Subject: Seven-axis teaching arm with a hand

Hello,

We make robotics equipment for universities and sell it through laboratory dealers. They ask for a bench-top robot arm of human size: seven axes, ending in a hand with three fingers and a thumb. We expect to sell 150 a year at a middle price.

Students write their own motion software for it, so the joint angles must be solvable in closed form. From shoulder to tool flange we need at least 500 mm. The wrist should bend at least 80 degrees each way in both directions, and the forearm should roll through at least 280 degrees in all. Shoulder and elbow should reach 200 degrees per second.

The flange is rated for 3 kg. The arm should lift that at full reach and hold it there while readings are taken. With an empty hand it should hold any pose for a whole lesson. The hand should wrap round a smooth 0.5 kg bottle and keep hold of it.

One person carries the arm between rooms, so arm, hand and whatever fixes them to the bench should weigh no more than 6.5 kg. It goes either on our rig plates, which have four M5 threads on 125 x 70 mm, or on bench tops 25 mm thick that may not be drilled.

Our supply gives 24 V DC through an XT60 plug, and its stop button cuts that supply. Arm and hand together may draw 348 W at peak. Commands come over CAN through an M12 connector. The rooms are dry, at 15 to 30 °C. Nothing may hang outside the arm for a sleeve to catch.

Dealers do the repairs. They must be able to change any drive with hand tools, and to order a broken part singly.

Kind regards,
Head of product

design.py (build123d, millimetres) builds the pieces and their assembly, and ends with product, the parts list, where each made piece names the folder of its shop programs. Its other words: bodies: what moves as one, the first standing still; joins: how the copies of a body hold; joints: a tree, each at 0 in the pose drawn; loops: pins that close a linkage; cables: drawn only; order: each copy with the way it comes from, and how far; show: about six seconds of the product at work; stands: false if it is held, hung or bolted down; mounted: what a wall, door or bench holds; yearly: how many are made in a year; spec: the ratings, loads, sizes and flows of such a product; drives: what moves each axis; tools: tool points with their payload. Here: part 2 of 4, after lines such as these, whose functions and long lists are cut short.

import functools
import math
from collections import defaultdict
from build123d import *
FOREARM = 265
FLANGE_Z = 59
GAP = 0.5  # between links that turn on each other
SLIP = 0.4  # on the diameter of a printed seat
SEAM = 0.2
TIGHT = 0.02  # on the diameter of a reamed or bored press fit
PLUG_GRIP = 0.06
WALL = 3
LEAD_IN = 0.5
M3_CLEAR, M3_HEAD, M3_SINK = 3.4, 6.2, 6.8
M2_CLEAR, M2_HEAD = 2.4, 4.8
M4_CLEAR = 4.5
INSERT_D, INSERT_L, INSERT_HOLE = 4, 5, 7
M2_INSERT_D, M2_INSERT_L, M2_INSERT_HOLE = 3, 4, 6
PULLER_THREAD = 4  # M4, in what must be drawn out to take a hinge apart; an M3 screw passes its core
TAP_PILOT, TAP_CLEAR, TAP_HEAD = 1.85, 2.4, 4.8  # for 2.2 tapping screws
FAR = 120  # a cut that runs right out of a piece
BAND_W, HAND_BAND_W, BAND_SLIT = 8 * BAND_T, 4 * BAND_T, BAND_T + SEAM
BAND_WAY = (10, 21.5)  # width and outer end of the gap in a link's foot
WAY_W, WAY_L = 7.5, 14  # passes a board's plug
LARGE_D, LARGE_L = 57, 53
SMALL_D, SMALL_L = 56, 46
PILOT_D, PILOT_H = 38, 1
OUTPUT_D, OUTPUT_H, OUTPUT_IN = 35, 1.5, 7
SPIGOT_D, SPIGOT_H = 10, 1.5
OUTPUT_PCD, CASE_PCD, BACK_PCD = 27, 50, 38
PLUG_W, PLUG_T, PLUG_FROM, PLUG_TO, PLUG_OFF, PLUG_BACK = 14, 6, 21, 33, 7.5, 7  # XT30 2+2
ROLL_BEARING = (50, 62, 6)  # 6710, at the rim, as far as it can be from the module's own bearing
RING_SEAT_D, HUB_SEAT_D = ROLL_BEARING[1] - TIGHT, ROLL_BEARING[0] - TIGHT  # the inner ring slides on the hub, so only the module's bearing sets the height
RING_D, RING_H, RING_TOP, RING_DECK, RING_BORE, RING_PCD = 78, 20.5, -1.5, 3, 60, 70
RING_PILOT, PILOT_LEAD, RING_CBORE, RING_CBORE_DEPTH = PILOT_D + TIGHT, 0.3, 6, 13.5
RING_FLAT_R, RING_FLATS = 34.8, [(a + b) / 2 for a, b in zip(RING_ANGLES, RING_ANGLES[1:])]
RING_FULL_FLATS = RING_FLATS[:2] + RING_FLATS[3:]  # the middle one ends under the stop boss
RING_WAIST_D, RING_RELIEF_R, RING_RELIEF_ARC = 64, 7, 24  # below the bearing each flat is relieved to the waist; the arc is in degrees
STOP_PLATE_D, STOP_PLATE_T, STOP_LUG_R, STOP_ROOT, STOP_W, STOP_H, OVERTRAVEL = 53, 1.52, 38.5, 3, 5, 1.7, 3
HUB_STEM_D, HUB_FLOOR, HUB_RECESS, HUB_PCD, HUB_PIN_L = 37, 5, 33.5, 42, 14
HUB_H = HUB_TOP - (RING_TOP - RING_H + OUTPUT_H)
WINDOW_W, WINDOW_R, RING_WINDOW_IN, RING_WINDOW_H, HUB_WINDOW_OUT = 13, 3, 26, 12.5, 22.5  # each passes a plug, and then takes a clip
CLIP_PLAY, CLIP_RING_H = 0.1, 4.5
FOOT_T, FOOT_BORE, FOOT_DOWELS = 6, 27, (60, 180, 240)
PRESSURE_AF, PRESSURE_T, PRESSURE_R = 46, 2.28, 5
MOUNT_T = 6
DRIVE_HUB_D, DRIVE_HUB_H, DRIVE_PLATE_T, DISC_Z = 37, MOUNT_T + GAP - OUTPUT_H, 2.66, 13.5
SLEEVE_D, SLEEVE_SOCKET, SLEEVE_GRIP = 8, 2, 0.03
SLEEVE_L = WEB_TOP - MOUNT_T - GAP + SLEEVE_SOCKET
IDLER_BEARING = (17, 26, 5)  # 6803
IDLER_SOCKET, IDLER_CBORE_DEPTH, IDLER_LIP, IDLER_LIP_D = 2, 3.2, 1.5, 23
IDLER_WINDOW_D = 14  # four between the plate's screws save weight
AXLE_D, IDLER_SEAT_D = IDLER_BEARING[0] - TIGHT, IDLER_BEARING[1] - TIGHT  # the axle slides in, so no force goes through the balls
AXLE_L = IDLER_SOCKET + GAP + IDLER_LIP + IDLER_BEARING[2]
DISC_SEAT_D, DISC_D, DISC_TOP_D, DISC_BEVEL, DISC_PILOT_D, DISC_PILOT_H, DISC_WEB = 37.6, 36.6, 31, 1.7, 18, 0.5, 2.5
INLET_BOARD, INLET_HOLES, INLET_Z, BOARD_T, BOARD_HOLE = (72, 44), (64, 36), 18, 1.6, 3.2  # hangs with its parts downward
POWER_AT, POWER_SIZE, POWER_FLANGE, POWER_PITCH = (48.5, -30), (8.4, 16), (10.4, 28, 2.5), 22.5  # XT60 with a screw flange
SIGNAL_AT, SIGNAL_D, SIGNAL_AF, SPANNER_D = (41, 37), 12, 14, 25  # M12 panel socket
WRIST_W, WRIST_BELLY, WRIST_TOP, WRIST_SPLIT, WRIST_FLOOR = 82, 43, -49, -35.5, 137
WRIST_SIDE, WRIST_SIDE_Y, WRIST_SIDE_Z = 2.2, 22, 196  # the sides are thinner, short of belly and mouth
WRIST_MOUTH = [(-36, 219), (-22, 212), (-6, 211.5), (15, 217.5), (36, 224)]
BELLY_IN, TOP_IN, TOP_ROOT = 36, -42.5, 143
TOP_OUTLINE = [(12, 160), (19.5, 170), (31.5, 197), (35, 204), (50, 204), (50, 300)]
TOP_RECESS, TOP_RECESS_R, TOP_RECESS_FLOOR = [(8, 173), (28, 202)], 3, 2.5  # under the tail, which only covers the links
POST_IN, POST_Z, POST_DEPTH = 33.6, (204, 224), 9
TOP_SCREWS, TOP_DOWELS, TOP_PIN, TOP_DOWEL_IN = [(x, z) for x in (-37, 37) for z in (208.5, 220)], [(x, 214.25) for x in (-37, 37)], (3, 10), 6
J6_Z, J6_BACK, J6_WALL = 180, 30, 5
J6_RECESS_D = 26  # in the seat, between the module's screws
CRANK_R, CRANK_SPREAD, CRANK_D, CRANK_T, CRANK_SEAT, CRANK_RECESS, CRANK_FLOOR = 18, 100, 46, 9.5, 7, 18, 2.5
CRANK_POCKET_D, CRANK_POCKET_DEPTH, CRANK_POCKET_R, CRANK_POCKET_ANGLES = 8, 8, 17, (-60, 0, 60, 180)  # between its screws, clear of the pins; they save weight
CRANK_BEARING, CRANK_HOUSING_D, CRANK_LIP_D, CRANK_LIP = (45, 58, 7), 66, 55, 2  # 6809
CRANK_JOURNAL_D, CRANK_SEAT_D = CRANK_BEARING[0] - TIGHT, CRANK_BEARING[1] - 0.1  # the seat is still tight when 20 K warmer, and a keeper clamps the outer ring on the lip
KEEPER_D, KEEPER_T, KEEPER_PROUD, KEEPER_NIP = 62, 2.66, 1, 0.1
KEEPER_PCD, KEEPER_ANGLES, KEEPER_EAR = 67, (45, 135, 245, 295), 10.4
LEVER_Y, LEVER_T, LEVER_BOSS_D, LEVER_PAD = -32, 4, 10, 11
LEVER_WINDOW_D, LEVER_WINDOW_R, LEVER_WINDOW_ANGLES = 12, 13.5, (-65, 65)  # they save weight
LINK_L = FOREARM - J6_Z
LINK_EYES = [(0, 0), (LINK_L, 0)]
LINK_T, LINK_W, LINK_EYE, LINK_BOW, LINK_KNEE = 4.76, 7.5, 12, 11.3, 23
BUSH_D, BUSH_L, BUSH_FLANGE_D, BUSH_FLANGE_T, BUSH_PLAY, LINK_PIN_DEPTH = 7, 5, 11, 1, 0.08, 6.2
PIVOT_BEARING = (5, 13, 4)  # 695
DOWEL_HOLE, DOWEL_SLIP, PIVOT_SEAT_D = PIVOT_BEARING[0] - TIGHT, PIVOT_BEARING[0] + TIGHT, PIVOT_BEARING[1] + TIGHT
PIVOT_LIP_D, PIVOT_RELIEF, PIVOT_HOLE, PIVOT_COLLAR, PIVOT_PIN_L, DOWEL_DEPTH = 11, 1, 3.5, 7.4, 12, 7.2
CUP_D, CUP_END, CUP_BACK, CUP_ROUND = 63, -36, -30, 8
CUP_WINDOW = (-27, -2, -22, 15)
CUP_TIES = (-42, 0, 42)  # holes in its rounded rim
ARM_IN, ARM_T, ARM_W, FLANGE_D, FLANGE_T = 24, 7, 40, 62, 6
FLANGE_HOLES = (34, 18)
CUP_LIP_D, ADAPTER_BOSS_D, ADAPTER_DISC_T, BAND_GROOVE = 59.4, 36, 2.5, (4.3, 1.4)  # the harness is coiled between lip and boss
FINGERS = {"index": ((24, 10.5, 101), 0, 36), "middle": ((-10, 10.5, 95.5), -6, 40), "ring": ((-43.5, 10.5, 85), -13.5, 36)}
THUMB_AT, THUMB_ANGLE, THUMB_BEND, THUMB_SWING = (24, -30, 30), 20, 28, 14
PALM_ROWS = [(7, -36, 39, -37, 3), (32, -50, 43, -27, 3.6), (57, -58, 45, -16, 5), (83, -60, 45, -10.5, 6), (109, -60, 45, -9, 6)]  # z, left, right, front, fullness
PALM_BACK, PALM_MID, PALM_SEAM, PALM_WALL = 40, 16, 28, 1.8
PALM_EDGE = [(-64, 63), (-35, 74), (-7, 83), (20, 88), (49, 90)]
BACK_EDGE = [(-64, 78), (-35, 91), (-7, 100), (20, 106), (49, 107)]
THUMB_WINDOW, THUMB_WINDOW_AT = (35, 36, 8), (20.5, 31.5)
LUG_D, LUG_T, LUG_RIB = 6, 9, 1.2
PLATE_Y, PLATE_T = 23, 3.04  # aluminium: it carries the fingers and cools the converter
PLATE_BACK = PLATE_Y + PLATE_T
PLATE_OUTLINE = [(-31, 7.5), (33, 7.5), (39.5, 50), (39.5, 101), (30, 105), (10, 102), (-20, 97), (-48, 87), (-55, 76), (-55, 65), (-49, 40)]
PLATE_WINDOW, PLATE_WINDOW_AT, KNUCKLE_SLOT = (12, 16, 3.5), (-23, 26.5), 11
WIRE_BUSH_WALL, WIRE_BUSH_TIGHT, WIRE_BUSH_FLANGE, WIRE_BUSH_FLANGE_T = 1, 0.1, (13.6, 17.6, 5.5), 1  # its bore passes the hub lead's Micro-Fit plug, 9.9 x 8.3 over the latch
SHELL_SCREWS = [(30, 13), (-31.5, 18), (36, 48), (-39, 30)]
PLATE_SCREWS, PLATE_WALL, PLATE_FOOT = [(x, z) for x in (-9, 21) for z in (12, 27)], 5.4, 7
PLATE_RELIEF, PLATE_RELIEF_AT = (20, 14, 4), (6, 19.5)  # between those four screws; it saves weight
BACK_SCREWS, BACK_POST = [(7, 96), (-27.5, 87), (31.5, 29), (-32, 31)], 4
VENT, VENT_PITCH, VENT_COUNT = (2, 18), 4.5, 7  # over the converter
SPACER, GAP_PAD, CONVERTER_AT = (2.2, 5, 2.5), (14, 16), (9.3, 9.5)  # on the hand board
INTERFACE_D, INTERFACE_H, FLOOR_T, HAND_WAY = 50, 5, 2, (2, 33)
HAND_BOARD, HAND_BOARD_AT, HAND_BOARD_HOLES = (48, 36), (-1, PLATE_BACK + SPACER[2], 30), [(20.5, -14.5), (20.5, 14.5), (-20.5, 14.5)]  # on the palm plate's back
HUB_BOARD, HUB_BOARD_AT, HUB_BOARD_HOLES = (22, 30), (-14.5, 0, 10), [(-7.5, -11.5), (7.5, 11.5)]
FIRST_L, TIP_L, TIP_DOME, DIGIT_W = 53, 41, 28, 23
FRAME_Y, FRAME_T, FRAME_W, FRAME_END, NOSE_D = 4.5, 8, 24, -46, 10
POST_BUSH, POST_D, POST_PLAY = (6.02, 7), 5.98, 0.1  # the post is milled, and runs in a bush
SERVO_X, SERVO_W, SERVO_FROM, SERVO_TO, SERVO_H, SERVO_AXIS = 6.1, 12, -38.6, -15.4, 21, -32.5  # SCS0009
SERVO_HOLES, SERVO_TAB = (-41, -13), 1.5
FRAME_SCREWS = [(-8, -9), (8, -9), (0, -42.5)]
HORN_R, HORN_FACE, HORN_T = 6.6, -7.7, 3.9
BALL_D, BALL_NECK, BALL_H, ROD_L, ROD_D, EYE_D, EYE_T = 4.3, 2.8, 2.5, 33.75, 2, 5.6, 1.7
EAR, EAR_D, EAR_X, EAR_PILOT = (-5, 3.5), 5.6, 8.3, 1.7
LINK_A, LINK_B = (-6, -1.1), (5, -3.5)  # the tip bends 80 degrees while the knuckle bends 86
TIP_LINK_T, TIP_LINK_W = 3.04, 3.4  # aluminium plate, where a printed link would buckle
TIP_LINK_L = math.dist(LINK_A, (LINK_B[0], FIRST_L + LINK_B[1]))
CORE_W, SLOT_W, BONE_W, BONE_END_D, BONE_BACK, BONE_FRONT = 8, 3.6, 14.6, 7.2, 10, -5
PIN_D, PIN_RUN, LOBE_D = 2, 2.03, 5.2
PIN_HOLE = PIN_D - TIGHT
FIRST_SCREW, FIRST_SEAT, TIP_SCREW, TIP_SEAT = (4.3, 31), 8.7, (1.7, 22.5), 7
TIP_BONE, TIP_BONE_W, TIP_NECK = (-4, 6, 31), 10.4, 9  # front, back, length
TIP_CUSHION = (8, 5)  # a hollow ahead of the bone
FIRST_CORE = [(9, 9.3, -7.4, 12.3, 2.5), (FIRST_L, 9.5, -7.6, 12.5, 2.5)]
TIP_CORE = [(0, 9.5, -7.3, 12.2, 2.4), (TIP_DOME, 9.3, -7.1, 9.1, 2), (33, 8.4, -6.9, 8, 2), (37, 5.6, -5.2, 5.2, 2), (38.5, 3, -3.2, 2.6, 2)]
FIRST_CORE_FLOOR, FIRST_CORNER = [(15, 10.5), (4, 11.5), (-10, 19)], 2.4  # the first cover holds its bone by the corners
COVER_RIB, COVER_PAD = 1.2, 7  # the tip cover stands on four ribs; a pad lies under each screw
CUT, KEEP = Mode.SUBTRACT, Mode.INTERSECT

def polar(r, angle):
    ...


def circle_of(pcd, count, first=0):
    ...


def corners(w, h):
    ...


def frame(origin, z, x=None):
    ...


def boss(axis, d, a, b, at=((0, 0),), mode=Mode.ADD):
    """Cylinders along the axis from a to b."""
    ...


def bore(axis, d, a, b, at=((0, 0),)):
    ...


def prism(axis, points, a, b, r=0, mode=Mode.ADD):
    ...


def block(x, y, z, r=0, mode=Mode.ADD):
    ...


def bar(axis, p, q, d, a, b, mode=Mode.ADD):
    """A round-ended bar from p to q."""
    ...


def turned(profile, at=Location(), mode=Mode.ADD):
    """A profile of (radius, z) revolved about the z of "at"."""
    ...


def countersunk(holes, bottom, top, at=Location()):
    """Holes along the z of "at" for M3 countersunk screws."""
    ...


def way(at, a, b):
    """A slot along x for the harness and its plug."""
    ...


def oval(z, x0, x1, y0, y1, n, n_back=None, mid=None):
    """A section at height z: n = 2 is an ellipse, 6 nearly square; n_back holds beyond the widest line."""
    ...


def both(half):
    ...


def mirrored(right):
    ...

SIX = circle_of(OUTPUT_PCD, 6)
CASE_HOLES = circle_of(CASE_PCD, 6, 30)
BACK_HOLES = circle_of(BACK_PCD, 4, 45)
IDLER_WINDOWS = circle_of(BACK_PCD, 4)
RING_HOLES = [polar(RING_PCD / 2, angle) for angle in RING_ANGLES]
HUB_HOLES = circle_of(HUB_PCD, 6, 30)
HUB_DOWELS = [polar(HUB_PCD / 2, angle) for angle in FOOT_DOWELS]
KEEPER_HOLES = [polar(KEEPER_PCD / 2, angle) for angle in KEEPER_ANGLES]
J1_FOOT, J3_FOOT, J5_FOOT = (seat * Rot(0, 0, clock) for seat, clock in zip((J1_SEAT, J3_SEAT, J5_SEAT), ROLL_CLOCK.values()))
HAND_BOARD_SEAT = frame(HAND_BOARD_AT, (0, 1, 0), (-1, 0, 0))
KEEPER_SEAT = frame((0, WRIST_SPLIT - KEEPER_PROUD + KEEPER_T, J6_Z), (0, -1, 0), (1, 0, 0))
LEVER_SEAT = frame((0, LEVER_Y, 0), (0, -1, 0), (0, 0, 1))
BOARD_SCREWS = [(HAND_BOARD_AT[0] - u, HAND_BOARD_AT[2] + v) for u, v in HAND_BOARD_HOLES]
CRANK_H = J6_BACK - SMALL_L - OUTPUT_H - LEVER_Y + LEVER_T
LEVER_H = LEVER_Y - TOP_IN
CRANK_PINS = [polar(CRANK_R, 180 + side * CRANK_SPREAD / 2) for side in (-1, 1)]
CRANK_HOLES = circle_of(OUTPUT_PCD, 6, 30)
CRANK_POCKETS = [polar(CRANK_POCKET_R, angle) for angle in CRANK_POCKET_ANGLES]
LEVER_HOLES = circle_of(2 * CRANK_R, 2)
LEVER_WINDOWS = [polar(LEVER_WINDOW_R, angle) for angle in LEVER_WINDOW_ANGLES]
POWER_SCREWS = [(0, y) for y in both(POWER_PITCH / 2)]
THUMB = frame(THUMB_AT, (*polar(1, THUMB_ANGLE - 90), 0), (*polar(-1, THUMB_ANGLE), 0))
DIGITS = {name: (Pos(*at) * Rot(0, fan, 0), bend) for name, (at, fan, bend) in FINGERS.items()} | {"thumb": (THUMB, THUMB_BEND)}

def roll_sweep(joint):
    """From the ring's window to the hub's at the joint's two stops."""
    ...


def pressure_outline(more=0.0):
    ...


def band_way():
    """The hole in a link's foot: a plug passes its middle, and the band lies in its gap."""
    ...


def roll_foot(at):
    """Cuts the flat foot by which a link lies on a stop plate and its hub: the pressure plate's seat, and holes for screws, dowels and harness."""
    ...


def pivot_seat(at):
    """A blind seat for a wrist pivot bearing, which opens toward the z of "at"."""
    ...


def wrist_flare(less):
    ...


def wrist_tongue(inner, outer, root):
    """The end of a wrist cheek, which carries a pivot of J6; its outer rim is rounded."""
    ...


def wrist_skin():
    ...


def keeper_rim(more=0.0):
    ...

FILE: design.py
def make_wrist_fork():
    """The module of J6 slides in from the mouth."""
    half, r, depth = WRIST_W / 2 - WALL, CRANK_SEAT_D / 2, CRANK_BEARING[2]
    housing = KEEPER_SEAT.position.Y + depth + CRANK_LIP
    with BuildPart() as seat:  # of the crank's bearing and its keeper
        turned([(0, 0), (r + PILOT_LEAD, 0), (r + PILOT_LEAD, -KEEPER_NIP), (r, -KEEPER_NIP - PILOT_LEAD), (r, -depth), (CRANK_LIP_D / 2, -depth), (CRANK_LIP_D / 2, -depth - CRANK_LIP), (0, -depth - CRANK_LIP)])
        extrude(Plane.XY.offset(-KEEPER_NIP) * keeper_rim(SLIP / 2), amount=KEEPER_T)
        boss("z", INSERT_D, -KEEPER_NIP - INSERT_HOLE, 0, KEEPER_HOLES)
    with BuildPart() as sides:
        add(wrist_flare(WRIST_SIDE))
        block(both(WRIST_W / 2 - WRIST_SIDE), (WRIST_SPLIT + 5, WRIST_SIDE_Y), (WRIST_FLOOR, WRIST_SIDE_Z), mode=KEEP)
    with BuildPart() as hollow:
        add(wrist_flare(WALL))
        block(both(half), (WRIST_SPLIT + 5, BELLY_IN + 1), (WRIST_FLOOR, FOREARM), mode=KEEP)
        add(sides.part)
        bore("y", BACK_PCD + 12, J6_BACK, FAR, [(0, J6_Z)])  # seat of the module
        block(both(FAR), (J6_BACK, FAR), (0, J6_Z + 5), mode=CUT)
        boss("y", J6_RECESS_D, J6_BACK, BELLY_IN + 1, [(0, J6_Z)])
        bore("y", CRANK_HOUSING_D, WRIST_SPLIT, housing, [(0, J6_Z)])
        bore("y", KEEPER_EAR, WRIST_SPLIT, housing, [(x, J6_Z + z) for x, z in KEEPER_HOLES])
    with BuildPart() as p:
        add(wrist_skin())
        add(hollow.part, mode=CUT)
        block(both(FAR), (-FAR, WRIST_SPLIT), (TOP_ROOT, FOREARM), mode=CUT)
        with BuildSketch(Plane.YZ):
            with BuildLine():
                Spline(*WRIST_MOUTH)
                Polyline(WRIST_MOUTH[-1], (BELLY_IN, FOREARM), (WRIST_MOUTH[0][0], FOREARM), WRIST_MOUTH[0])
            make_face()
        extrude(amount=FAR, both=True, mode=CUT)
        add(wrist_tongue(BELLY_IN, WRIST_BELLY, 208))
        add(KEEPER_SEAT * seat.part, mode=CUT)
        for side in (-1, 1):  # posts under the wrist top
            block((side * (POST_IN - 1.5), side * WRIST_W / 2), (WRIST_SPLIT, WRIST_SPLIT + POST_DEPTH), POST_Z)
        holes = [(x, J6_Z + z) for x, z in BACK_HOLES]
        bore("y", M3_CLEAR, J6_BACK, FAR, holes)
        bore("y", M3_HEAD, J6_BACK + J6_WALL, FAR, holes)
        bore("y", INSERT_D, WRIST_SPLIT, WRIST_SPLIT + INSERT_HOLE, TOP_SCREWS)
        bore("y", TOP_PIN[0] - TIGHT, WRIST_SPLIT, WRIST_SPLIT + TOP_DOWEL_IN + 1, TOP_DOWELS)
        pivot_seat(frame((0, BELLY_IN, FOREARM), (0, -1, 0)))
        roll_foot(J5_FOOT)
    return p.part


def make_wrist_top():
    """A bridge over the links that carries the second pivot of J6; two dowels put it in line with the first."""
    with BuildPart() as p:
        add(wrist_skin())
        prism("x", [(-FAR, 0), (TOP_IN, 0), (TOP_IN, POST_Z[0]), (WRIST_SPLIT, POST_Z[0]), (WRIST_SPLIT, FOREARM), (-FAR, FOREARM)], *both(FAR), mode=KEEP)
        block(both(POST_IN), (TOP_IN, WRIST_SPLIT), (0, FOREARM), mode=CUT)
        add(wrist_tongue(TOP_IN, WRIST_TOP, 208))
        prism("y", mirrored(TOP_OUTLINE), -FAR, 0, mode=KEEP)
        prism("y", mirrored(TOP_RECESS), WRIST_TOP + TOP_RECESS_FLOOR, TOP_IN, TOP_RECESS_R, CUT)
        bore("y", M3_CLEAR, -FAR, 0, TOP_SCREWS)
        bore("y", M3_HEAD, -FAR, TOP_IN, TOP_SCREWS)
        bore("y", TOP_PIN[0] + TIGHT, TOP_IN + 1, WRIST_SPLIT, TOP_DOWELS)
        pivot_seat(frame((0, TOP_IN, FOREARM), (0, 1, 0)))
    return p.part


def link_outline():
    """A wrist link in the flat, bowed round the other link's eyes."""
    with BuildSketch() as s:
        with BuildLine():
            FilletPolyline((0, 0), (LINK_KNEE, LINK_BOW), (LINK_L - LINK_KNEE, LINK_BOW), (LINK_L, 0), radius=2 * LINK_W)
            offset(amount=LINK_W / 2)
        make_face()
        with Locations(*LINK_EYES):
            Circle(LINK_EYE / 2)
        fillet([v for v in s.vertices() if min(abs(math.dist((v.X, v.Y), eye) - LINK_EYE / 2) for eye in LINK_EYES) < 1e-4 and abs(v.Y) > 1e-3], 4)
    return s.sketch


def make_wrist_link():
    with BuildPart() as p:
        extrude(link_outline(), amount=LINK_T, dir=(0, 0, 1))
        bore("z", BUSH_D, 0, LINK_T, LINK_EYES)
    return p.part


def make_wrist_carrier():
    r, inner, front = CUP_D / 2, (SMALL_D + SLIP) / 2, CUP_BACK + SMALL_L
    x0, x1, y0, y1 = CUP_WINDOW
    with BuildPart() as holes:
        boss("z", DOWEL_SLIP, -LEVER_PAD, 0, CRANK_PINS)
        boss("z", INSERT_D, -INSERT_HOLE, 0, LEVER_HOLES)
    with BuildPart() as p:
        boss("x", CUP_D, CUP_END, ARM_IN - GAP)
        fillet(p.faces().sort_by(Axis.X)[0].edges(), CUP_ROUND)
        boss("y", CRANK_D, LEVER_Y, LEVER_Y + LEVER_PAD)
        bar("y", (-14, 0), (4, 0), 18, WALL, BELLY_IN - GAP)
        boss("y", PIVOT_COLLAR, 0, BELLY_IN)
        turned([(0, CUP_BACK), (inner, CUP_BACK), (inner, front - LEAD_IN), (inner + LEAD_IN, front), (CUP_LIP_D / 2, front), (CUP_LIP_D / 2, FAR), (0, FAR)], frame((0, 0, 0), (1, 0, 0)), CUT)
        block((x1, front), both(HAND_BAND_W / 2 + SEAM), (-SMALL_D / 2 - BAND_SLIT, 0), mode=CUT)  # the module shuts the band in this channel
        add(LEVER_SEAT * holes.part, mode=CUT)
        bore("y", DOWEL_HOLE, BELLY_IN - DOWEL_DEPTH, FAR)
        bore("x", M3_CLEAR, CUP_END, CUP_BACK, BACK_HOLES)
        bore("x", M3_HEAD, CUP_END, CUP_END + IDLER_CBORE_DEPTH, BACK_HOLES)
        block((x0, x1), (y0, y1), (-FAR, 0), 1, CUT)
        with Locations(*[Rot(angle, 0, 0) * frame((CUP_END + CUP_ROUND, r - CUP_ROUND, 0), (-1, 1, 0)) for angle in CUP_TIES]):
            Cylinder(M3_CLEAR / 2, 2 * CUP_ROUND, align=(Align.CENTER, Align.CENTER, Align.MIN), mode=CUT)
    return p.part


def make_hand_adapter():
    face, out, under = CUP_BACK + SMALL_L + OUTPUT_H, ARM_IN + ARM_T, FLANGE_Z - FLANGE_T
    with BuildPart() as p:
        boss("z", FLANGE_D, under, FLANGE_Z)
        chamfer(p.faces().sort_by(Axis.Z)[0].edges(), 1.5)
        bar("x", (0, 0), (0, under - ARM_W / 2 + 1), ARM_W, ARM_IN, out)
        with BuildSketch(Plane.XY.offset(FLANGE_Z - 1)):
            Circle(FLANGE_D / 2 - 0.5)
            with Locations((ARM_IN + FAR / 2 - 4, 0)):
                Rectangle(FAR, ARM_W - 2, mode=KEEP)
        extrude(amount=-19)
        prism("y", [(0, 0), (ARM_IN, 0), (ARM_IN, under - 4), (ARM_IN - 4, under), (0, under)], *both(FAR), mode=CUT)
        boss("x", FLANGE_D - 1, ARM_IN, ARM_IN + ADAPTER_DISC_T)
        boss("x", ADAPTER_BOSS_D, face, ARM_IN)
        boss("x", SPIGOT_D - SEAM, face - SPIGOT_H, face)
        bore("x", M3_CLEAR, face, out, SIX)
        bore("x", M3_HEAD, face + CRANK_SEAT, out, SIX)
        for x, y in corners(*FLANGE_HOLES):
            turned([(0, under), (M3_SINK / 2, under), (M3_CLEAR / 2, under + (M3_SINK - M3_CLEAR) / 2), (M3_CLEAR / 2, FLANGE_Z), (0, FLANGE_Z)], Pos(y, x), CUT)
        low, (groove_w, groove_depth) = -ADAPTER_BOSS_D / 2, BAND_GROOVE  # the harness passes the disc, and is pressed into a groove that keeps it clear of the wrist
        prism("x", mirrored([(WAY_L / 2, low - WAY_W), (WAY_L / 2, low)]), ARM_IN, out, 1.5, CUT)
        prism("y", [(ARM_IN, low - 1), (ARM_IN, low), (out - groove_depth, low + 7), (out - groove_depth, FLANGE_Z), (FAR, FLANGE_Z), (FAR, low - 1)], *both(groove_w / 2), mode=CUT)
        bore("z", SPIGOT_D + SEAM, under, FLANGE_Z)
    return p.part


# ==== Turned pieces
HUB_JOURNAL = RING_H - OUTPUT_H - ROLL_BEARING[2] - GAP
SPIGOT_R = (SPIGOT_D - TIGHT) / 2
SPIGOT = [(0, -SPIGOT_H), (SPIGOT_R - LEAD_IN, -SPIGOT_H), (SPIGOT_R, LEAD_IN - SPIGOT_H), (SPIGOT_R, 0)]


def make_bearing_ring():
    """Between its deck and its bearing the harness is coiled round the hub's stem. The boss on its rim stops the joint."""
    pilot, outer, seat, shoulder = RING_PILOT / 2, RING_D / 2, RING_SEAT_D / 2, RING_H - ROLL_BEARING[2]
    with BuildPart() as p:
        turned([(pilot, PILOT_LEAD), (pilot + PILOT_LEAD, 0), (outer - LEAD_IN, 0), (outer, LEAD_IN), (outer, RING_H), (seat + LEAD_IN, RING_H), (seat, RING_H - LEAD_IN),
                (seat, shoulder), (RING_BORE / 2, shoulder), (RING_BORE / 2, RING_DECK), (pilot, RING_DECK)])
        with BuildSketch(Plane.XY.offset(RING_H)):
            Circle(outer)
            Circle(seat + LEAD_IN, mode=CUT)
            Rectangle(RING_D, STOP_W, align=(Align.MAX, Align.CENTER), mode=KEEP)
        extrude(amount=STOP_H)
        countersunk(CASE_HOLES, 0, RING_DECK)
        bore("z", M3_CLEAR, 0, RING_H, RING_HOLES)
        bore("z", RING_CBORE, RING_H - RING_CBORE_DEPTH, RING_H, RING_HOLES)
        block((RING_WINDOW_IN, RING_D), both(WINDOW_W / 2), (0, RING_WINDOW_H), WINDOW_R, CUT)
        for height, angles in ((RING_WINDOW_H, RING_FLATS), (RING_H, RING_FULL_FLATS)):  # flats between the screws save weight
            with Locations(*[Rot(0, 0, angle) * Pos(RING_FLAT_R, 0, 0) for angle in angles]):
                Box(RING_D / 8, RING_D / 2, height, align=(Align.MIN, Align.CENTER, Align.MIN), mode=CUT)
        with BuildSketch():
            for angle in RING_FLATS:
                with BuildLine(mode=Mode.PRIVATE):
                    middle = CenterArc((0, 0), RING_WAIST_D / 2 + RING_RELIEF_R, angle - RING_RELIEF_ARC / 2, RING_RELIEF_ARC)
                SlotArc(middle, 2 * RING_RELIEF_R)
        extrude(amount=RING_WINDOW_H, mode=CUT)
    return p.part

def make_roll_hub():
    r = HUB_SEAT_D / 2
    with BuildPart() as p:
        turned([*SPIGOT, (HUB_STEM_D / 2, 0), (HUB_STEM_D / 2, HUB_JOURNAL), (r - LEAD_IN, HUB_JOURNAL), (r, HUB_JOURNAL + LEAD_IN), (r, HUB_H - PILOT_LEAD), (r - PILOT_LEAD, HUB_H),
                (HUB_RECESS / 2, HUB_H), (HUB_RECESS / 2, HUB_FLOOR), (0, HUB_FLOOR)])
        bore("z", M3_CLEAR, 0, HUB_FLOOR, SIX)
        bore("z", 4, HUB_JOURNAL, HUB_H, HUB_HOLES)
        bore("z", DOWEL_HOLE, HUB_JOURNAL, HUB_H, HUB_DOWELS)
        block((0, HUB_WINDOW_OUT), both(WINDOW_W / 2), (HUB_FLOOR, HUB_H), WINDOW_R, CUT)
    return p.part


def band_slit(inner, low, high):
    """Open to one side, so that the band is laid in. It doesn't pinch: the band turns into its coil by a taped fold, which is too thick to pass."""
    block((inner, inner + BAND_SLIT), (-BAND_W / 2 - CLIP_PLAY, WINDOW_W), (low, high), mode=CUT)


def make_ring_clip():
    """Fills the ring's window and holds the coil's fixed end."""
    height = RING_WINDOW_H - CLIP_PLAY
    with BuildPart() as p:
        block((RING_WINDOW_IN + CLIP_PLAY, RING_D), both(WINDOW_W / 2 - CLIP_PLAY), (0, height), WINDOW_R)
        boss("z", RING_D, 0, height, mode=KEEP)
        bore("z", RING_BORE, RING_DECK, height)
        band_slit(RING_BORE / 2 - 1, 0, height)
    return p.part


def make_hub_clip():
    """Fills the hub's window and holds the coil's moving end; its ring centres it in the recess."""
    top, stem, half = HUB_H - CLIP_PLAY, HUB_STEM_D / 2, WINDOW_W / 2 - CLIP_PLAY
    with BuildPart() as p:
        block((0, HUB_WINDOW_OUT), both(half), (HUB_FLOOR, HUB_JOURNAL))
        boss("z", HUB_STEM_D, HUB_FLOOR, HUB_JOURNAL, mode=KEEP)
        block((0, HUB_WINDOW_OUT - CLIP_PLAY), both(half), (HUB_JOURNAL, top), WINDOW_R)
        bore("z", HUB_RECESS, HUB_FLOOR, top - CLIP_RING_H)
        boss("z", HUB_RECESS - SEAM, top - CLIP_RING_H, top)
        bore("z", FOOT_BORE, top - CLIP_RING_H, top)
        band_slit(stem, HUB_JOURNAL, top)
    return p.part


def pressure_plate_outline():
    with BuildSketch() as s:
        add(pressure_outline())
        Circle(FOOT_BORE / 2, mode=CUT)
        Rectangle(PRESSURE_AF, BAND_WAY[0], align=(Align.MIN, Align.CENTER), mode=CUT)
        fillet([v for v in s.vertices() if abs(abs(v.Y) - BAND_WAY[0] / 2) < 1e-4], 1.5)
    return s.sketch


def make_pressure_plate():
    """Spreads the six M4 over a link's foot; the harness rises through its gap."""
    with BuildPart() as p:
        extrude(pressure_plate_outline(), amount=PRESSURE_T, dir=(0, 0, 1))
        bore("z", M4_CLEAR, 0, PRESSURE_T, HUB_HOLES)
    return p.part


def stop_plate_outline(joint):
    """The lug fills the arc that the ring's boss doesn't sweep; each flank lies flat on the boss at one end of the travel."""
    first, last = roll_sweep(joint)
    start, end = 180 - first, 540 - last
    with BuildSketch() as s:
        Polygon((0, 0), *[polar(FAR, angle) for angle in (start, (start + end) / 2, end)], align=None)
        Circle(STOP_LUG_R, mode=KEEP)
        for angle in (start, end):
            Rectangle(2 * FAR, STOP_W, rotation=angle, mode=CUT)
        Circle(STOP_PLATE_D / 2)
        fillet([v for v in s.vertices() if any(abs(abs(v.X * y - v.Y * x) - STOP_W / 2) < 1e-4 for x, y in (polar(1, start), polar(1, end))) and math.hypot(v.X, v.Y) < STOP_LUG_R - 1], STOP_ROOT)
        add(band_way(), mode=CUT)
    return s.sketch


def stop_plate(joint):
    """Clamped between a roll hub and the link on it, on their dowels."""
    with BuildPart() as p:
        extrude(stop_plate_outline(joint), amount=STOP_PLATE_T, dir=(0, 0, 1))
        bore("z", M4_CLEAR, 0, STOP_PLATE_T, HUB_HOLES)
        bore("z", DOWEL_SLIP, 0, STOP_PLATE_T, HUB_DOWELS)
    return p.part


def make_base_stop_plate():
    return stop_plate("J1")


def make_shoulder_stop_plate():
    return stop_plate("J3")


def make_wrist_stop_plate():
    return stop_plate("J5")


def make_drive_hub():
    r = DRIVE_HUB_D / 2
    with BuildPart() as p:
        turned([*SPIGOT, (r - LEAD_IN, 0), (r, LEAD_IN), (r, DRIVE_HUB_H - PILOT_LEAD), (r - PILOT_LEAD, DRIVE_HUB_H), (0, DRIVE_HUB_H)])
        bore("z", M3_CLEAR, 0, DRIVE_HUB_H, SIX)
        bore("z", SLEEVE_D + TIGHT, DRIVE_HUB_H - SLEEVE_SOCKET, DRIVE_HUB_H, SIX)
        bore("z", 3, -SPIGOT_H, DRIVE_HUB_H)
    return p.part


def make_drive_sleeve():
    """A hollow dowel, tight in the cheek's web. The screw draws plate, sleeve and hub onto the module metal to metal; the thread takes a puller."""
    r, thread = SLEEVE_D / 2, PULLER_THREAD / 2
    with BuildPart() as p:
        turned([(thread, 0), (r - PILOT_LEAD, 0), (r, PILOT_LEAD), (r, SLEEVE_L - PILOT_LEAD), (r - PILOT_LEAD, SLEEVE_L), (thread, SLEEVE_L)])
    return p.part


def drive_plate_outline():
    with BuildSketch() as s:
        Circle(DRIVE_HUB_D / 2)
        Circle((DISC_PILOT_D + SLIP) / 2, mode=CUT)
    return s.sketch


def make_drive_plate():
    with BuildPart() as p:
        extrude(drive_plate_outline(), amount=DRIVE_PLATE_T, dir=(0, 0, 1))
        countersunk(SIX, 0, DRIVE_PLATE_T)
    return p.part


CRANK_PROFILE = [*SPIGOT, (OUTPUT_D / 2, 0), (OUTPUT_D / 2, CRANK_H - CRANK_T), (CRANK_JOURNAL_D / 2 - PILOT_LEAD, CRANK_H - CRANK_T), (CRANK_JOURNAL_D / 2, CRANK_H - CRANK_T + PILOT_LEAD), (CRANK_JOURNAL_D / 2, CRANK_H)]


def make_crank():
    with BuildPart() as p:
        turned([*CRANK_PROFILE, (CRANK_RECESS / 2, CRANK_H), (CRANK_RECESS / 2, CRANK_FLOOR), (0, CRANK_FLOOR)])
        bore("z", DOWEL_HOLE, CRANK_H - LINK_PIN_DEPTH - 1, CRANK_H, CRANK_PINS)
        bore("z", M3_CLEAR, 0, CRANK_H, CRANK_HOLES)
        bore("z", RING_CBORE, CRANK_SEAT, CRANK_H, CRANK_HOLES)
        bore("z", CRANK_POCKET_D, CRANK_H - CRANK_POCKET_DEPTH, CRANK_H, CRANK_POCKETS)
    return p.part


LEVER_PROFILE = [(PIVOT_COLLAR / 2, LEVER_H), (PIVOT_COLLAR / 2, LEVER_H - GAP), (LEVER_BOSS_D / 2, LEVER_H - GAP), (LEVER_BOSS_D / 2, LEVER_T), (CRANK_D / 2, LEVER_T), (CRANK_D / 2, 0)]


def make_wrist_lever():
    """Takes the links' pull into the wrist carrier; its boss carries a pivot of J6."""
    with BuildPart() as p:
        turned([*LEVER_PROFILE, (0, 0), (0, LEVER_H)])
        bore("z", DOWEL_HOLE, 0, LEVER_H, [(0, 0), *CRANK_PINS])
        countersunk(LEVER_HOLES, 0, LEVER_T)
        bore("z", LEVER_WINDOW_D, 0, LEVER_T, LEVER_WINDOWS)
    return p.part


def make_idler_plate():
    r, socket = LARGE_D / 2, IDLER_BEARING[0] / 2
    with BuildPart() as p:
        turned([(1.5, 0), (r, 0), (r, MOUNT_T - LEAD_IN), (r - LEAD_IN, MOUNT_T), (socket + LEAD_IN, MOUNT_T), (socket, MOUNT_T - LEAD_IN), (socket, MOUNT_T - IDLER_SOCKET), (1.5, MOUNT_T - IDLER_SOCKET)])
        bore("z", M3_CLEAR, 0, MOUNT_T, BACK_HOLES)
        bore("z", RING_CBORE, MOUNT_T - IDLER_CBORE_DEPTH, MOUNT_T, BACK_HOLES)
        bore("z", IDLER_WINDOW_D, 0, MOUNT_T, IDLER_WINDOWS)
    return p.part


def make_idler_axle():
    """Held in the idler plate's socket by the disc's screw; the thread takes a puller."""
    r, thread = AXLE_D / 2, PULLER_THREAD / 2
    with BuildPart() as p:
        turned([(thread, 0), (r - LEAD_IN, 0), (r, LEAD_IN), (r, AXLE_L - LEAD_IN), (r - LEAD_IN, AXLE_L), (thread, AXLE_L)])
    return p.part


# ==== Boards
def make_inlet_board():
    with BuildPart() as p:
        block(both(INLET_BOARD[0] / 2), both(INLET_BOARD[1] / 2), (0, BOARD_T))
        bore("z", BOARD_HOLE, 0, BOARD_T, corners(*INLET_HOLES))
    return p.part


def make_hub_board():
    with BuildPart() as p:
        block(both(HUB_BOARD[0] / 2), both(HUB_BOARD[1] / 2), (0, BOARD_T))
        bore("z", TAP_CLEAR, 0, BOARD_T, HUB_BOARD_HOLES)
    return p.part


def make_hand_board():
    with BuildPart() as p:
        block(both(HAND_BOARD[0] / 2), both(HAND_BOARD[1] / 2), (0, BOARD_T))
        bore("z", M2_CLEAR, 0, BOARD_T, HAND_BOARD_HOLES)
    return p.part


# ==== Hand
FLOOR_TOP = INTERFACE_H + FLOOR_T
FRAME_BACK = FRAME_Y + FRAME_T


def palm_section(row, less, z=None):
    height, left, right, front, n = row
    return oval(height if z is None else z, left + less, right - less, front + less, PALM_BACK - less, n, 5, PALM_MID)


@functools.cache
def palm_body(less):
    first, *rest = PALM_ROWS
    return Solid.make_loft([palm_section(first, less, first[0] - (less > 0)), *[palm_section(row, less) for row in rest]])


def edge_section(y, edge):
    with BuildLine(Plane.XZ.offset(-y)) as line:
        Spline(*edge)
        Polyline(edge[-1], (edge[-1][0], FAR), (edge[0][0], FAR), edge[0])
    return line.wire()


def beyond_palm():
    """What lies past the shells' edge toward the fingers."""
    return Solid.make_loft([edge_section(*s) for s in ((-FAR, PALM_EDGE), (PALM_MID, PALM_EDGE), (PALM_SEAM + 3, BACK_EDGE), (FAR, BACK_EDGE))], ruled=True)


@functools.cache
def palm_skin():
    with BuildPart() as p:
        add(palm_body(0))
        add([palm_body(PALM_WALL), beyond_palm()], mode=CUT)
    return p.part


def thumb_window():
    with BuildPart() as p:
        with BuildSketch(Plane.XZ.offset(LUG_T - PLATE_Y)):
            with Locations(THUMB_WINDOW_AT):
                RectangleRounded(*THUMB_WINDOW)
        extrude(amount=FAR)
    return p.part


def make_palm_shell():
    """Its ribbed bosses run down to the wall, so that the core draws; the one beside the thumb's stand is formed by a slide. Each takes a brass insert, which its screw draws against the palm plate."""
    with BuildPart() as lugs:
        for number, (x, z) in enumerate(SHELL_SCREWS):
            foot = -FAR if number else PLATE_Y - LUG_T
            boss("y", LUG_D, foot, PLATE_Y, [(x, z)])
            bar("y", (x, z), (x + math.copysign(14, x), z), LUG_RIB, foot, PLATE_Y)
        add(palm_body(PALM_WALL / 2), mode=KEEP)
    with BuildPart() as p:
        add([palm_skin(), lugs.part])
        block(both(FAR), (PALM_SEAM, FAR), both(FAR), mode=CUT)
        add(thumb_window(), mode=CUT)
        bore("y", M2_INSERT_D, PLATE_Y - M2_INSERT_HOLE, PLATE_Y, SHELL_SCREWS)
    return p.part


def make_back_cover():
    """Its posts are screwed to the palm plate, so it comes off by itself."""
    with BuildPart() as posts:
        boss("y", M2_HEAD + 3, PLATE_BACK, PALM_BACK, BACK_SCREWS)
        add(palm_body(PALM_WALL / 2), mode=KEEP)
        block(both(FAR), (0, PALM_SEAM + 1), both(FAR), mode=CUT)
        boss("y", 5.5, PLATE_BACK, PALM_SEAM + 1, BACK_SCREWS)
    x, _, z = (HAND_BOARD_SEAT * Pos(*CONVERTER_AT)).position
    with BuildPart() as p:
        add(palm_skin())
        block(both(FAR), (-FAR, PALM_SEAM + SEAM), both(FAR), mode=CUT)
        with BuildSketch(Plane.XZ.offset(-FAR)):
            with Locations((x, z)):
                with GridLocations(VENT_PITCH, 0, VENT_COUNT, 1):
                    SlotOverall(VENT[1], VENT[0], rotation=90)
        extrude(amount=FAR, mode=CUT)
        add(posts.part)
        bore("y", M2_CLEAR, PLATE_BACK, FAR, BACK_SCREWS)
        bore("y", M2_HEAD, PLATE_BACK + BACK_POST, FAR, BACK_SCREWS)
    return p.part


def on_palm(name, x, z):
    """Where a point of a finger lies on the palm plate."""
    spot = (DIGITS[name][0] * Pos(x, 0, z)).position
    return spot.X, spot.Z


FINGER_SCREWS = [on_palm(name, *at) for name in FINGERS for at in FRAME_SCREWS]


def palm_plate_outline():
    with BuildSketch() as s:
        Polygon(*PLATE_OUTLINE, align=None)
        fillet(s.vertices(), 2)
        with Locations(PLATE_WINDOW_AT):  # passes the wires to the hub board
            RectangleRounded(*PLATE_WINDOW, mode=CUT)
        with Locations(PLATE_RELIEF_AT):
            RectangleRounded(*PLATE_RELIEF, mode=CUT)
        for name, (_, fan, _) in FINGERS.items():
            with Locations(on_palm(name, 0, (SERVO_FROM + SERVO_TO) / 2)):
                RectangleRounded(4 * SERVO_X + SLIP, SERVO_TO - SERVO_FROM + 2 * SLIP, GAP, rotation=-fan, mode=CUT)
            SlotCenterPoint(on_palm(name, 0, KNUCKLE_SLOT / 2), on_palm(name, 0, 0), KNUCKLE_SLOT, mode=CUT)
    return s.sketch


def make_palm_plate():
    with BuildPart() as p:
        extrude(Plane.XZ.offset(-PLATE_BACK) * palm_plate_outline(), amount=PLATE_T, dir=(0, -1, 0))
        bore("y", TAP_CLEAR, PLATE_Y, PLATE_BACK, FINGER_SCREWS)
        bore("y", M2_CLEAR, PLATE_Y, PLATE_BACK, SHELL_SCREWS)
        bore("y", 2, PLATE_Y, PLATE_BACK, BACK_SCREWS + BOARD_SCREWS)
        countersunk([(x, -z) for x, z in PLATE_SCREWS], PLATE_Y, PLATE_BACK, Rot(-90, 0, 0))
    return p.part


def make_wire_bush():
    """Keeps the wires off the edge of the palm plate's window. z = 0 is the plate's front."""
    with BuildPart() as p:
        with BuildSketch():
            RectangleRounded(*WIRE_BUSH_FLANGE)
        extrude(amount=-WIRE_BUSH_FLANGE_T)
        with BuildSketch():
            RectangleRounded(*PLATE_WINDOW)
            offset(amount=WIRE_BUSH_TIGHT / 2)
        extrude(amount=PLATE_T)
        chamfer(p.edges().group_by(Axis.Z)[-1], PILOT_LEAD)
        with BuildSketch():
            RectangleRounded(*PLATE_WINDOW)
            offset(amount=-WIRE_BUSH_WALL)
        extrude(amount=PLATE_T, both=True, mode=CUT)
    return p.part


def make_wrist_interface():
    floor, (hx, hy, hz) = THUMB_AT[2] - INTERFACE_H - 1, HUB_BOARD_AT
    posts = [(hx + x, hy + y) for x, y in HUB_BOARD_HOLES]
    with BuildPart() as stands:  # under the thumb's two frames
        block(both(FRAME_W / 2), (FRAME_BACK, floor), (SERVO_TO + SEAM, -5))
        block(both(FRAME_W / 2 - 4), (FRAME_BACK, floor), (FRAME_END, SERVO_FROM - SEAM))
        prism("y", [(-FAR, -5), (-FAR, -13.5), (-FRAME_W / 2, -9), (-8, -5)], 0, FAR, mode=CUT)
    with BuildPart() as holes:
        boss("y", TAP_CLEAR, 0, FAR / 2, FRAME_SCREWS)
        boss("y", TAP_HEAD, FRAME_BACK + PLATE_T, FAR / 2, FRAME_SCREWS)
        block(both(2 * SERVO_X + SEAM), (0, SERVO_H + GAP), (SERVO_FROM - SEAM, SERVO_TO + SEAM))
    with BuildPart() as p:
        extrude(Face(palm_section(PALM_ROWS[0], 0, INTERFACE_H)), amount=FLOOR_T, dir=(0, 0, 1))
        boss("z", INTERFACE_D, 0, INTERFACE_H)
        boss("z", SPIGOT_D, -SPIGOT_H, 0)
        add(THUMB * stands.part)
        (left, _), *_, (right, top) = PLATE_SCREWS  # the wall that the palm plate is screwed to, braced by the thumb's stand
        wall, foot = (left - INSERT_L, right + INSERT_L), (FLOOR_TOP, THUMB_AT[2] - FRAME_BACK - GAP)
        block(wall, (PLATE_Y - PLATE_WALL, PLATE_Y), (FLOOR_TOP, top + INSERT_L))
        block(wall, (PLATE_Y - PLATE_FOOT, PLATE_Y), foot)
        block((2, 17), (11, PLATE_Y), foot)
        boss("z", 5, FLOOR_TOP, hz, posts)
        bore("z", TAP_PILOT, hz - 6, hz, posts)
        bore("y", INSERT_D, PLATE_Y - PLATE_FOOT, PLATE_Y, PLATE_SCREWS)
        bore("z", INSERT_D, 0, FLOOR_TOP, corners(*FLANGE_HOLES))
        way(HAND_WAY, 0, FLOOR_TOP)
        add(THUMB * holes.part, mode=CUT)
    return p.part


def make_front_frame():
    with BuildPart() as p:
        prism("y", [(-FRAME_W / 2, SERVO_TO + SEAM), (FRAME_W / 2, SERVO_TO + SEAM), (FRAME_W / 2, -5.5), (NOSE_D / 2, -2), (-NOSE_D / 2, -2), (-FRAME_W / 2, -5.5)], FRAME_Y, FRAME_BACK)
        boss("y", NOSE_D, FRAME_Y, FRAME_BACK)
        bore("y", POST_BUSH[1] - TIGHT, FRAME_Y, FRAME_BACK)
        bore("y", TAP_PILOT, FRAME_Y, FRAME_BACK, [*FRAME_SCREWS[:2], *[(x, SERVO_HOLES[1]) for x in both(SERVO_X)]])
    return p.part


def make_rear_frame():
    half = FRAME_W / 2 - 2
    with BuildPart() as p:
        prism("y", [(-half, SERVO_FROM - SEAM), (half, SERVO_FROM - SEAM), (half, FRAME_END), (-half, FRAME_END)], FRAME_Y, FRAME_BACK, 1.5)
        bore("y", TAP_PILOT, FRAME_Y, FRAME_BACK, [FRAME_SCREWS[2], *[(x, SERVO_HOLES[0]) for x in both(SERVO_X)]])
    return p.part


def make_gimbal():
    top, half = FRAME_Y - POST_PLAY, CORE_W / 2
    with BuildPart() as p:
        block(both(half), (0, top), both(3.2))
        boss("x", 6.4, -half, half)
        bar("x", (0, 0), LINK_A, LOBE_D, -half, half)
        block(both(SLOT_W / 2), (-FAR, -2.6), both(FAR), mode=CUT)
        prism("x", [(-2.6, 2.2), (-1, 3.3), (-2.6, 3.3)], *both(SLOT_W / 2), mode=CUT)
        boss("y", POST_D, top, FRAME_BACK + POST_PLAY)
        bore("y", TAP_PILOT, 2.5, FAR)
        bore("x", PIN_RUN, -half, half)
        bore("x", PIN_HOLE, -half, half, [LINK_A])
    return p.part


def make_first_segment():
    inner, outer, r = CORE_W / 2 + 0.3, BONE_W / 2, BONE_END_D / 2
    with BuildPart() as p:
        prism("x", [(-r, 0), (r, 0), (r, 6.5), (BONE_BACK, 10), (BONE_BACK, 42), (r, 48), (r, FIRST_L), (-r, FIRST_L), (-r, 46), (BONE_FRONT, 42), (BONE_FRONT, 8)], -outer, outer)
        boss("x", BONE_END_D, -outer, outer, [(0, 0), (0, FIRST_L)])
        bar("x", (0, 0), EAR, EAR_D, -outer, outer)
        prism("x", [EAR, (0, 0), (0, 14), (BONE_FRONT, 14)], -outer, outer)
        boss("x", EAR_D, -EAR_X, EAR_X, [EAR])
        prism("x", [(-FAR, -FAR), (BONE_BACK - 2, -FAR), (BONE_BACK - 2, FAR), (-FAR, FAR)], -inner, inner, mode=CUT)
        for side in (-1, 1):
            bar("x", FIRST_SCREW, (BONE_BACK - 3, FIRST_SCREW[1]), 5.5, side * (SLOT_W / 2 + SEAM), side * inner)
        bore("x", PIN_HOLE, -outer, outer, [(0, 0), (0, FIRST_L)])
        bore("x", EAR_PILOT, -EAR_X, EAR_X, [EAR])
        bore("x", TAP_PILOT, -outer, outer, [FIRST_SCREW])
    return p.part


def make_tip_segment():
    (front, back, length), half = TIP_BONE, CORE_W / 2
    with BuildPart() as p:
        prism("x", [(-BONE_END_D / 2, 0), (LINK_B[0], LINK_B[1]), (back, 0), (back, length), (front, length), (front, 5)], -half, half)
        boss("x", BONE_END_D, -half, half)
        bar("x", (0, 0), LINK_B, LOBE_D, -half, half)
        prism("x", [(-FAR, -FAR), (FAR, -FAR), (FAR, 1.5), (-FAR, 1.5)], *both(SLOT_W / 2), mode=CUT)
        block(both(TIP_BONE_W / 2), (front, back), (TIP_NECK, length))
        bore("x", PIN_RUN, -half, half)
        bore("x", PIN_HOLE, -half, half, [LINK_B])
        bore("x", TAP_PILOT, *both(TIP_BONE_W / 2), [TIP_SCREW])
    return p.part


TIP_LINK_EYES = [(0, 0), (0, TIP_LINK_L)]


def tip_link_outline():
    with BuildSketch() as s:
        Rectangle(TIP_LINK_W, TIP_LINK_L, align=(Align.CENTER, Align.MIN))
        with Locations(*TIP_LINK_EYES):
            Circle(LOBE_D / 2)
        fillet([v for v in s.vertices() if abs(abs(v.X) - TIP_LINK_W / 2) < 1e-4], 2)
    return s.sketch


def make_tip_link():
    with BuildPart() as p:
        extrude(Plane.YZ * tip_link_outline(), amount=TIP_LINK_T / 2, both=True)
        bore("x", PIN_RUN, *both(TIP_LINK_T), TIP_LINK_EYES)
    return p.part


def side_screws(at, seat):
    bore("x", TAP_CLEAR, -FAR, FAR, [at])
    for side in (-1, 1):
        bore("x", TAP_HEAD, side * seat, side * FAR, [at])


def cover_core(rows):
    return Solid.make_loft([oval(z, -half, half, front, back, n) for z, half, front, back, n in rows], ruled=True)


def first_pocket(start, end):
    """The bone's room, with a flute on each face."""
    half, front, back, (y, z) = BONE_W / 2 + 0.1, BONE_FRONT - 0.3, BONE_BACK + 0.1, FIRST_SCREW
    with BuildPart() as p:
        add(cover_core([*FIRST_CORE, (end, *FIRST_CORE[-1][1:])]))
        prism("x", [*FIRST_CORE_FLOOR, (FIRST_CORE_FLOOR[-1][0], 0), (FIRST_CORE_FLOOR[0][0], 0)], *both(FAR), mode=CUT)
        for side in (-1, 1):
            corner = side * (half - FIRST_CORNER), side * FAR
            block(corner, (-FAR, front + FIRST_CORNER), (0, end), mode=CUT)
            block(corner, (back - FIRST_CORNER, FAR), (0, end), mode=CUT)
            block(corner, (y - COVER_PAD / 2, FAR), (0, z + COVER_PAD / 2), mode=CUT)
        block(both(half), (front, back), (start, end))
    return p.part


def make_first_cover():
    w = DIGIT_W / 2
    with BuildPart() as p:
        add(Solid.make_loft([oval(z, -w + less, w - less, -9.5 + less / 2, 14.5 - less, 2.5) for z, less in ((7, 1), (22, 0), (38, 0), (53, 0.8))]))
        prism("x", [(15, 8.5), (4, 9.5), (-10, 17), (-10, 44.3), (-3, 49.5), (6, 50.6), (15, 52)], -FAR, FAR, mode=KEEP)  # wider gap at the palm side
        add(first_pocket(0, FAR), mode=CUT)
        side_screws(FIRST_SCREW, FIRST_SEAT)
    return p.part


def tip_pocket(start):
    """The bone's room, and the hollows between the ribs and pads that bear on it."""
    (front, back, length), (across, ahead), (y, _) = TIP_BONE, TIP_CUSHION, TIP_SCREW
    half, ribs = TIP_BONE_W / 2 + 0.1, (TIP_NECK + 1, TIP_L)
    with BuildPart() as hollows:
        add(cover_core([(start, *TIP_CORE[0][1:]), *TIP_CORE]))
        block(both(COVER_RIB / 2), both(FAR), ribs, mode=CUT)
        block(both(FAR), (y - COVER_RIB / 2, y + COVER_RIB / 2), ribs, mode=CUT)
        for side in (-1, 1):
            bar("x", TIP_SCREW, (y, TIP_L), COVER_PAD, side * half, side * FAR, CUT)
    with BuildPart() as p:
        block(both(half), (front - 0.1, back + 0.1), (start, length))
        boss("z", across, length, length + ahead, [(0, 0.5)])
        fillet(p.faces().sort_by(Axis.Z)[-1].edges(), across / 3)
        add(hollows.part)
    return p.part


def make_tip_cover():
    w = DIGIT_W / 2 - 0.3
    dome = [(TIP_DOME + (TIP_L - TIP_DOME) * rise, f) for f, rise in (polar(1, a) for a in (15, 30, 44, 57, 70, 82))]
    rows = [(z, w, -8.5 - z / 17, 14 - z / 9, 2.4 - z / 70) for z in range(0, TIP_DOME + 1, 4)] + [(z, w * f, -0.5 - 9.6 * f, -0.5 + 11.4 * f, 2) for z, f in dome]
    with BuildPart() as p:
        add(Solid.make_loft([oval(z, -half, half, y0, y1, n) for z, half, y0, y1, n in rows]))
        prism("x", [(15, 2), (-3, 5), (-11, 9.3), (-11, -1), (15, -1)], -FAR, FAR, mode=CUT)
        add(tip_pocket(-FAR), mode=CUT)
        side_screws(TIP_SCREW, TIP_SEAT)
    return p.part

# ==== Bought parts
def module_case(d, length, ports=()):
    r = d / 2
    with BuildPart() as p:
        turned([(0, 1 - length), (10, 1 - length), (10, -length), (r - 1, -length), (r, 1 - length), (r, 12 - length), (r - 0.4, 12.3 - length), (r, 12.6 - length), (r, -0.5), (r - 0.5, 0), (PILOT_D / 2, 0), (PILOT_D / 2, PILOT_H),
                (OUTPUT_D / 2 + 0.04, PILOT_H), (OUTPUT_D / 2 + 0.04, -3), (OUTPUT_D / 2 + 2, -3), (OUTPUT_D / 2 + 2, -OUTPUT_IN), (0, -OUTPUT_IN)])
        bore("z", 3, -7, 0, CASE_HOLES)
        bore("z", 3, -length, 6.5 - length, BACK_HOLES)
        for y in both(PLUG_OFF):
            block((PLUG_FROM, d), (y - (PLUG_W - PLUG_GRIP) / 2, y + (PLUG_W - PLUG_GRIP) / 2), (PLUG_BACK - length - PLUG_T / 2, PLUG_BACK - length + PLUG_T / 2), mode=CUT)
        for angle, z, width, height in ports:
            with Locations(Rot(0, 0, angle) * Pos(r, 0, z)):
                Box(2 * WALL, width, height, mode=CUT)
    return p.part


def module_output():
    with BuildPart() as p:
        boss("z", OUTPUT_D, -OUTPUT_IN, OUTPUT_H)
        boss("z", OUTPUT_D + 3.9, -OUTPUT_IN, -3.04)
        bore("z", 3, OUTPUT_H - 7, OUTPUT_H, SIX)
        bore("z", SPIGOT_D, OUTPUT_H - SPIGOT_H - GAP, OUTPUT_H)
    return p.part


def bus_plug():
    with BuildPart() as p:
        block((PLUG_FROM, PLUG_TO), both(PLUG_W / 2), both(PLUG_T / 2))
        chamfer(p.edges().filter_by(Axis.X).group_by(Axis.Z)[0], 1.2)
    return p.part


def ring(bore_d, outer_d, width, edge=0.0):
    with BuildPart() as p:
        boss("z", outer_d, 0, width)
        if edge:
            chamfer(p.edges().filter_by(GeomType.CIRCLE), edge)
        if bore_d:
            bore("z", bore_d, 0, width)
    return p.part


def bearing_rings(bore_d, outer_d, width, balls=False):
    """balls: their row is drawn as a ridge on the inner ring, in a groove of the outer"""
    middle, row = bore_d + 0.32 * (outer_d - bore_d), bore_d + 0.7 * (outer_d - bore_d)
    with BuildPart() as inner:
        add(ring(bore_d, middle, width))
        if balls:
            add(Pos(0, 0, width / 3) * ring(bore_d, row, width / 3))
    with BuildPart() as outer:
        add(ring(middle + 0.06, outer_d, width, 0.3))
        if balls:
            bore("z", row + 0.06, width / 3 - 0.03, 2 * width / 3 + 0.03)
    return inner.part, outer.part


def hex_socket(across, top, depth):
    with BuildSketch(Plane.XY.offset(top)) as s:
        RegularPolygon(across / 2, 6, major_radius=False)
    extrude(s.sketch, amount=-depth, mode=CUT)


def cap_screw(d, length):
    head, key = {2: (3.8, 1.5), 3: (5.5, 2.5), 4: (7, 3)}[d]
    with BuildPart() as p:
        turned([(0, -length), (0.38 * d, -length), (d / 2, 0.12 * d - length), (d / 2, 0), (head / 2, 0), (head / 2, 0.9 * d), (0.45 * head, d), (0, d)])
        hex_socket(key, d, 0.55 * d)
    return p.part


def countersunk_screw(length):
    with BuildPart() as p:
        turned([(0, -length), (1.2, -length), (1.5, 0.3 - length), (1.5, -1.86), (3.36, 0), (0, 0)])
        hex_socket(2, 0, 1.3)
    return p.part


def tapping_screw(d, length):
    r = 0.95 * d
    with BuildPart() as p:
        turned([(0, -length), (0.2, -length), (d / 2, 0.8 * d - length), (d / 2, 0), (r, 0), (r, 0.48 * d), (0.67 * r, 0.83 * d), (0, 0.83 * d)])
        for w, l in ((0.25, d / 2), (d / 2, 0.25)):
            block(both(w), both(l), (0.4 * d, d), mode=CUT)
    return p.part


def link_bush():
    r = (PIVOT_BEARING[0] + BUSH_PLAY) / 2
    with BuildPart() as p:
        turned([(r, 0), (BUSH_FLANGE_D / 2, 0), (BUSH_FLANGE_D / 2, BUSH_FLANGE_T), ((BUSH_D + TIGHT) / 2, BUSH_FLANGE_T), ((BUSH_D + TIGHT) / 2, BUSH_L), (r, BUSH_L)])
    return p.part


def insert(thread, d, length):
    with BuildPart() as p:
        turned([(thread / 2, 0), (d / 2, 0), (d / 2, -length), (thread / 2, -length)])
    return p.part


def gap_pad():
    """As it lies, squeezed from 3 to the spacers' height."""
    with BuildPart() as p:
        block(both(GAP_PAD[0] / 2), both(GAP_PAD[1] / 2), (-SPACER[2], 0))
    return p.part


def servo_case():
    half = SERVO_W / 2
    with BuildPart() as p:
        block(both(half), (0, SERVO_H), (SERVO_FROM, SERVO_TO), 0.6)
        block(both(half), (FRAME_Y - SERVO_TAB, FRAME_Y), (SERVO_HOLES[0] - 2.2, SERVO_HOLES[1] + 2.2))
        boss("y", 11.4, -3.6, 0, [(0, SERVO_AXIS)])
        bore("y", 4.05, -4, 2, [(0, SERVO_AXIS)])
        bore("y", TAP_CLEAR, 0, FRAME_Y, [(0, z) for z in SERVO_HOLES])
    return p.part


def servo_output():
    """Spline and horn; the horn points along x."""
    with BuildPart() as p:
        boss("y", 4, HORN_FACE, 2)
        boss("y", 6, HORN_FACE, HORN_FACE + HORN_T)
        bar("y", (0, 0), (HORN_R, 0), 4.2, HORN_FACE, HORN_FACE + HORN_T)
        bore("y", 1.6, HORN_FACE, HORN_FACE + HORN_T, [(HORN_R, 0)])
    return p.part


def rod_ball():
    with BuildPart() as p:
        Sphere(BALL_D / 2)
        boss("z", BALL_NECK, *both(BALL_H))
        bore("z", 2.1, *both(BALL_H))
    return p.part


def ball_rod():
    with BuildPart() as p:
        boss("z", ROD_D - 0.4, 0, ROD_L)
        boss("z", ROD_D, 4, ROD_L - 4)
        boss("y", EYE_D, *both(EYE_T / 2))
        boss("x", EYE_D, *both(EYE_T / 2), [(0, ROD_L)])
        with Locations((0, 0, 0), (0, 0, ROD_L)):
            Sphere(BALL_D / 2 + 0.02, mode=CUT)
    return p.part


def power_inlet():
    w, l = POWER_SIZE
    with BuildPart() as p:
        block(both(w / 2), both(l / 2), (-WALL - 2, 0))
        block(both(POWER_FLANGE[0] / 2), both(POWER_FLANGE[1] / 2), (0, POWER_FLANGE[2]), 1.5)
        bore("z", TAP_CLEAR, 0, POWER_FLANGE[2], POWER_SCREWS)
        block(both(w / 2 + 1), both(l / 2 + 1), (0, 11), 1.5)
        block(both(w / 2 - 1), both(l / 2 - 1), (4, 11), 1, CUT)
        boss("z", 3.5, -WALL - 4, 9, [(0, -3.6), (0, 3.6)])
    return p.part


def signal_socket():
    with BuildPart() as p:
        with BuildSketch():
            RegularPolygon(SIGNAL_AF / 2, 6, major_radius=False)
        extrude(amount=2)
        turned([(0, -WALL - 5), (SIGNAL_D / 2, -WALL - 5), (SIGNAL_D / 2, 7), (4.7, 7), (4.7, 2), (0, 2)])
        boss("z", 1, 2, 6, circle_of(5.4, 5))
    return p.part


def hex_nut(d, across, height):
    with BuildPart() as p:
        with BuildSketch():
            RegularPolygon(across / 2, 6, major_radius=False)
            Circle(d / 2, mode=CUT)
        extrude(amount=height)
    return p.part
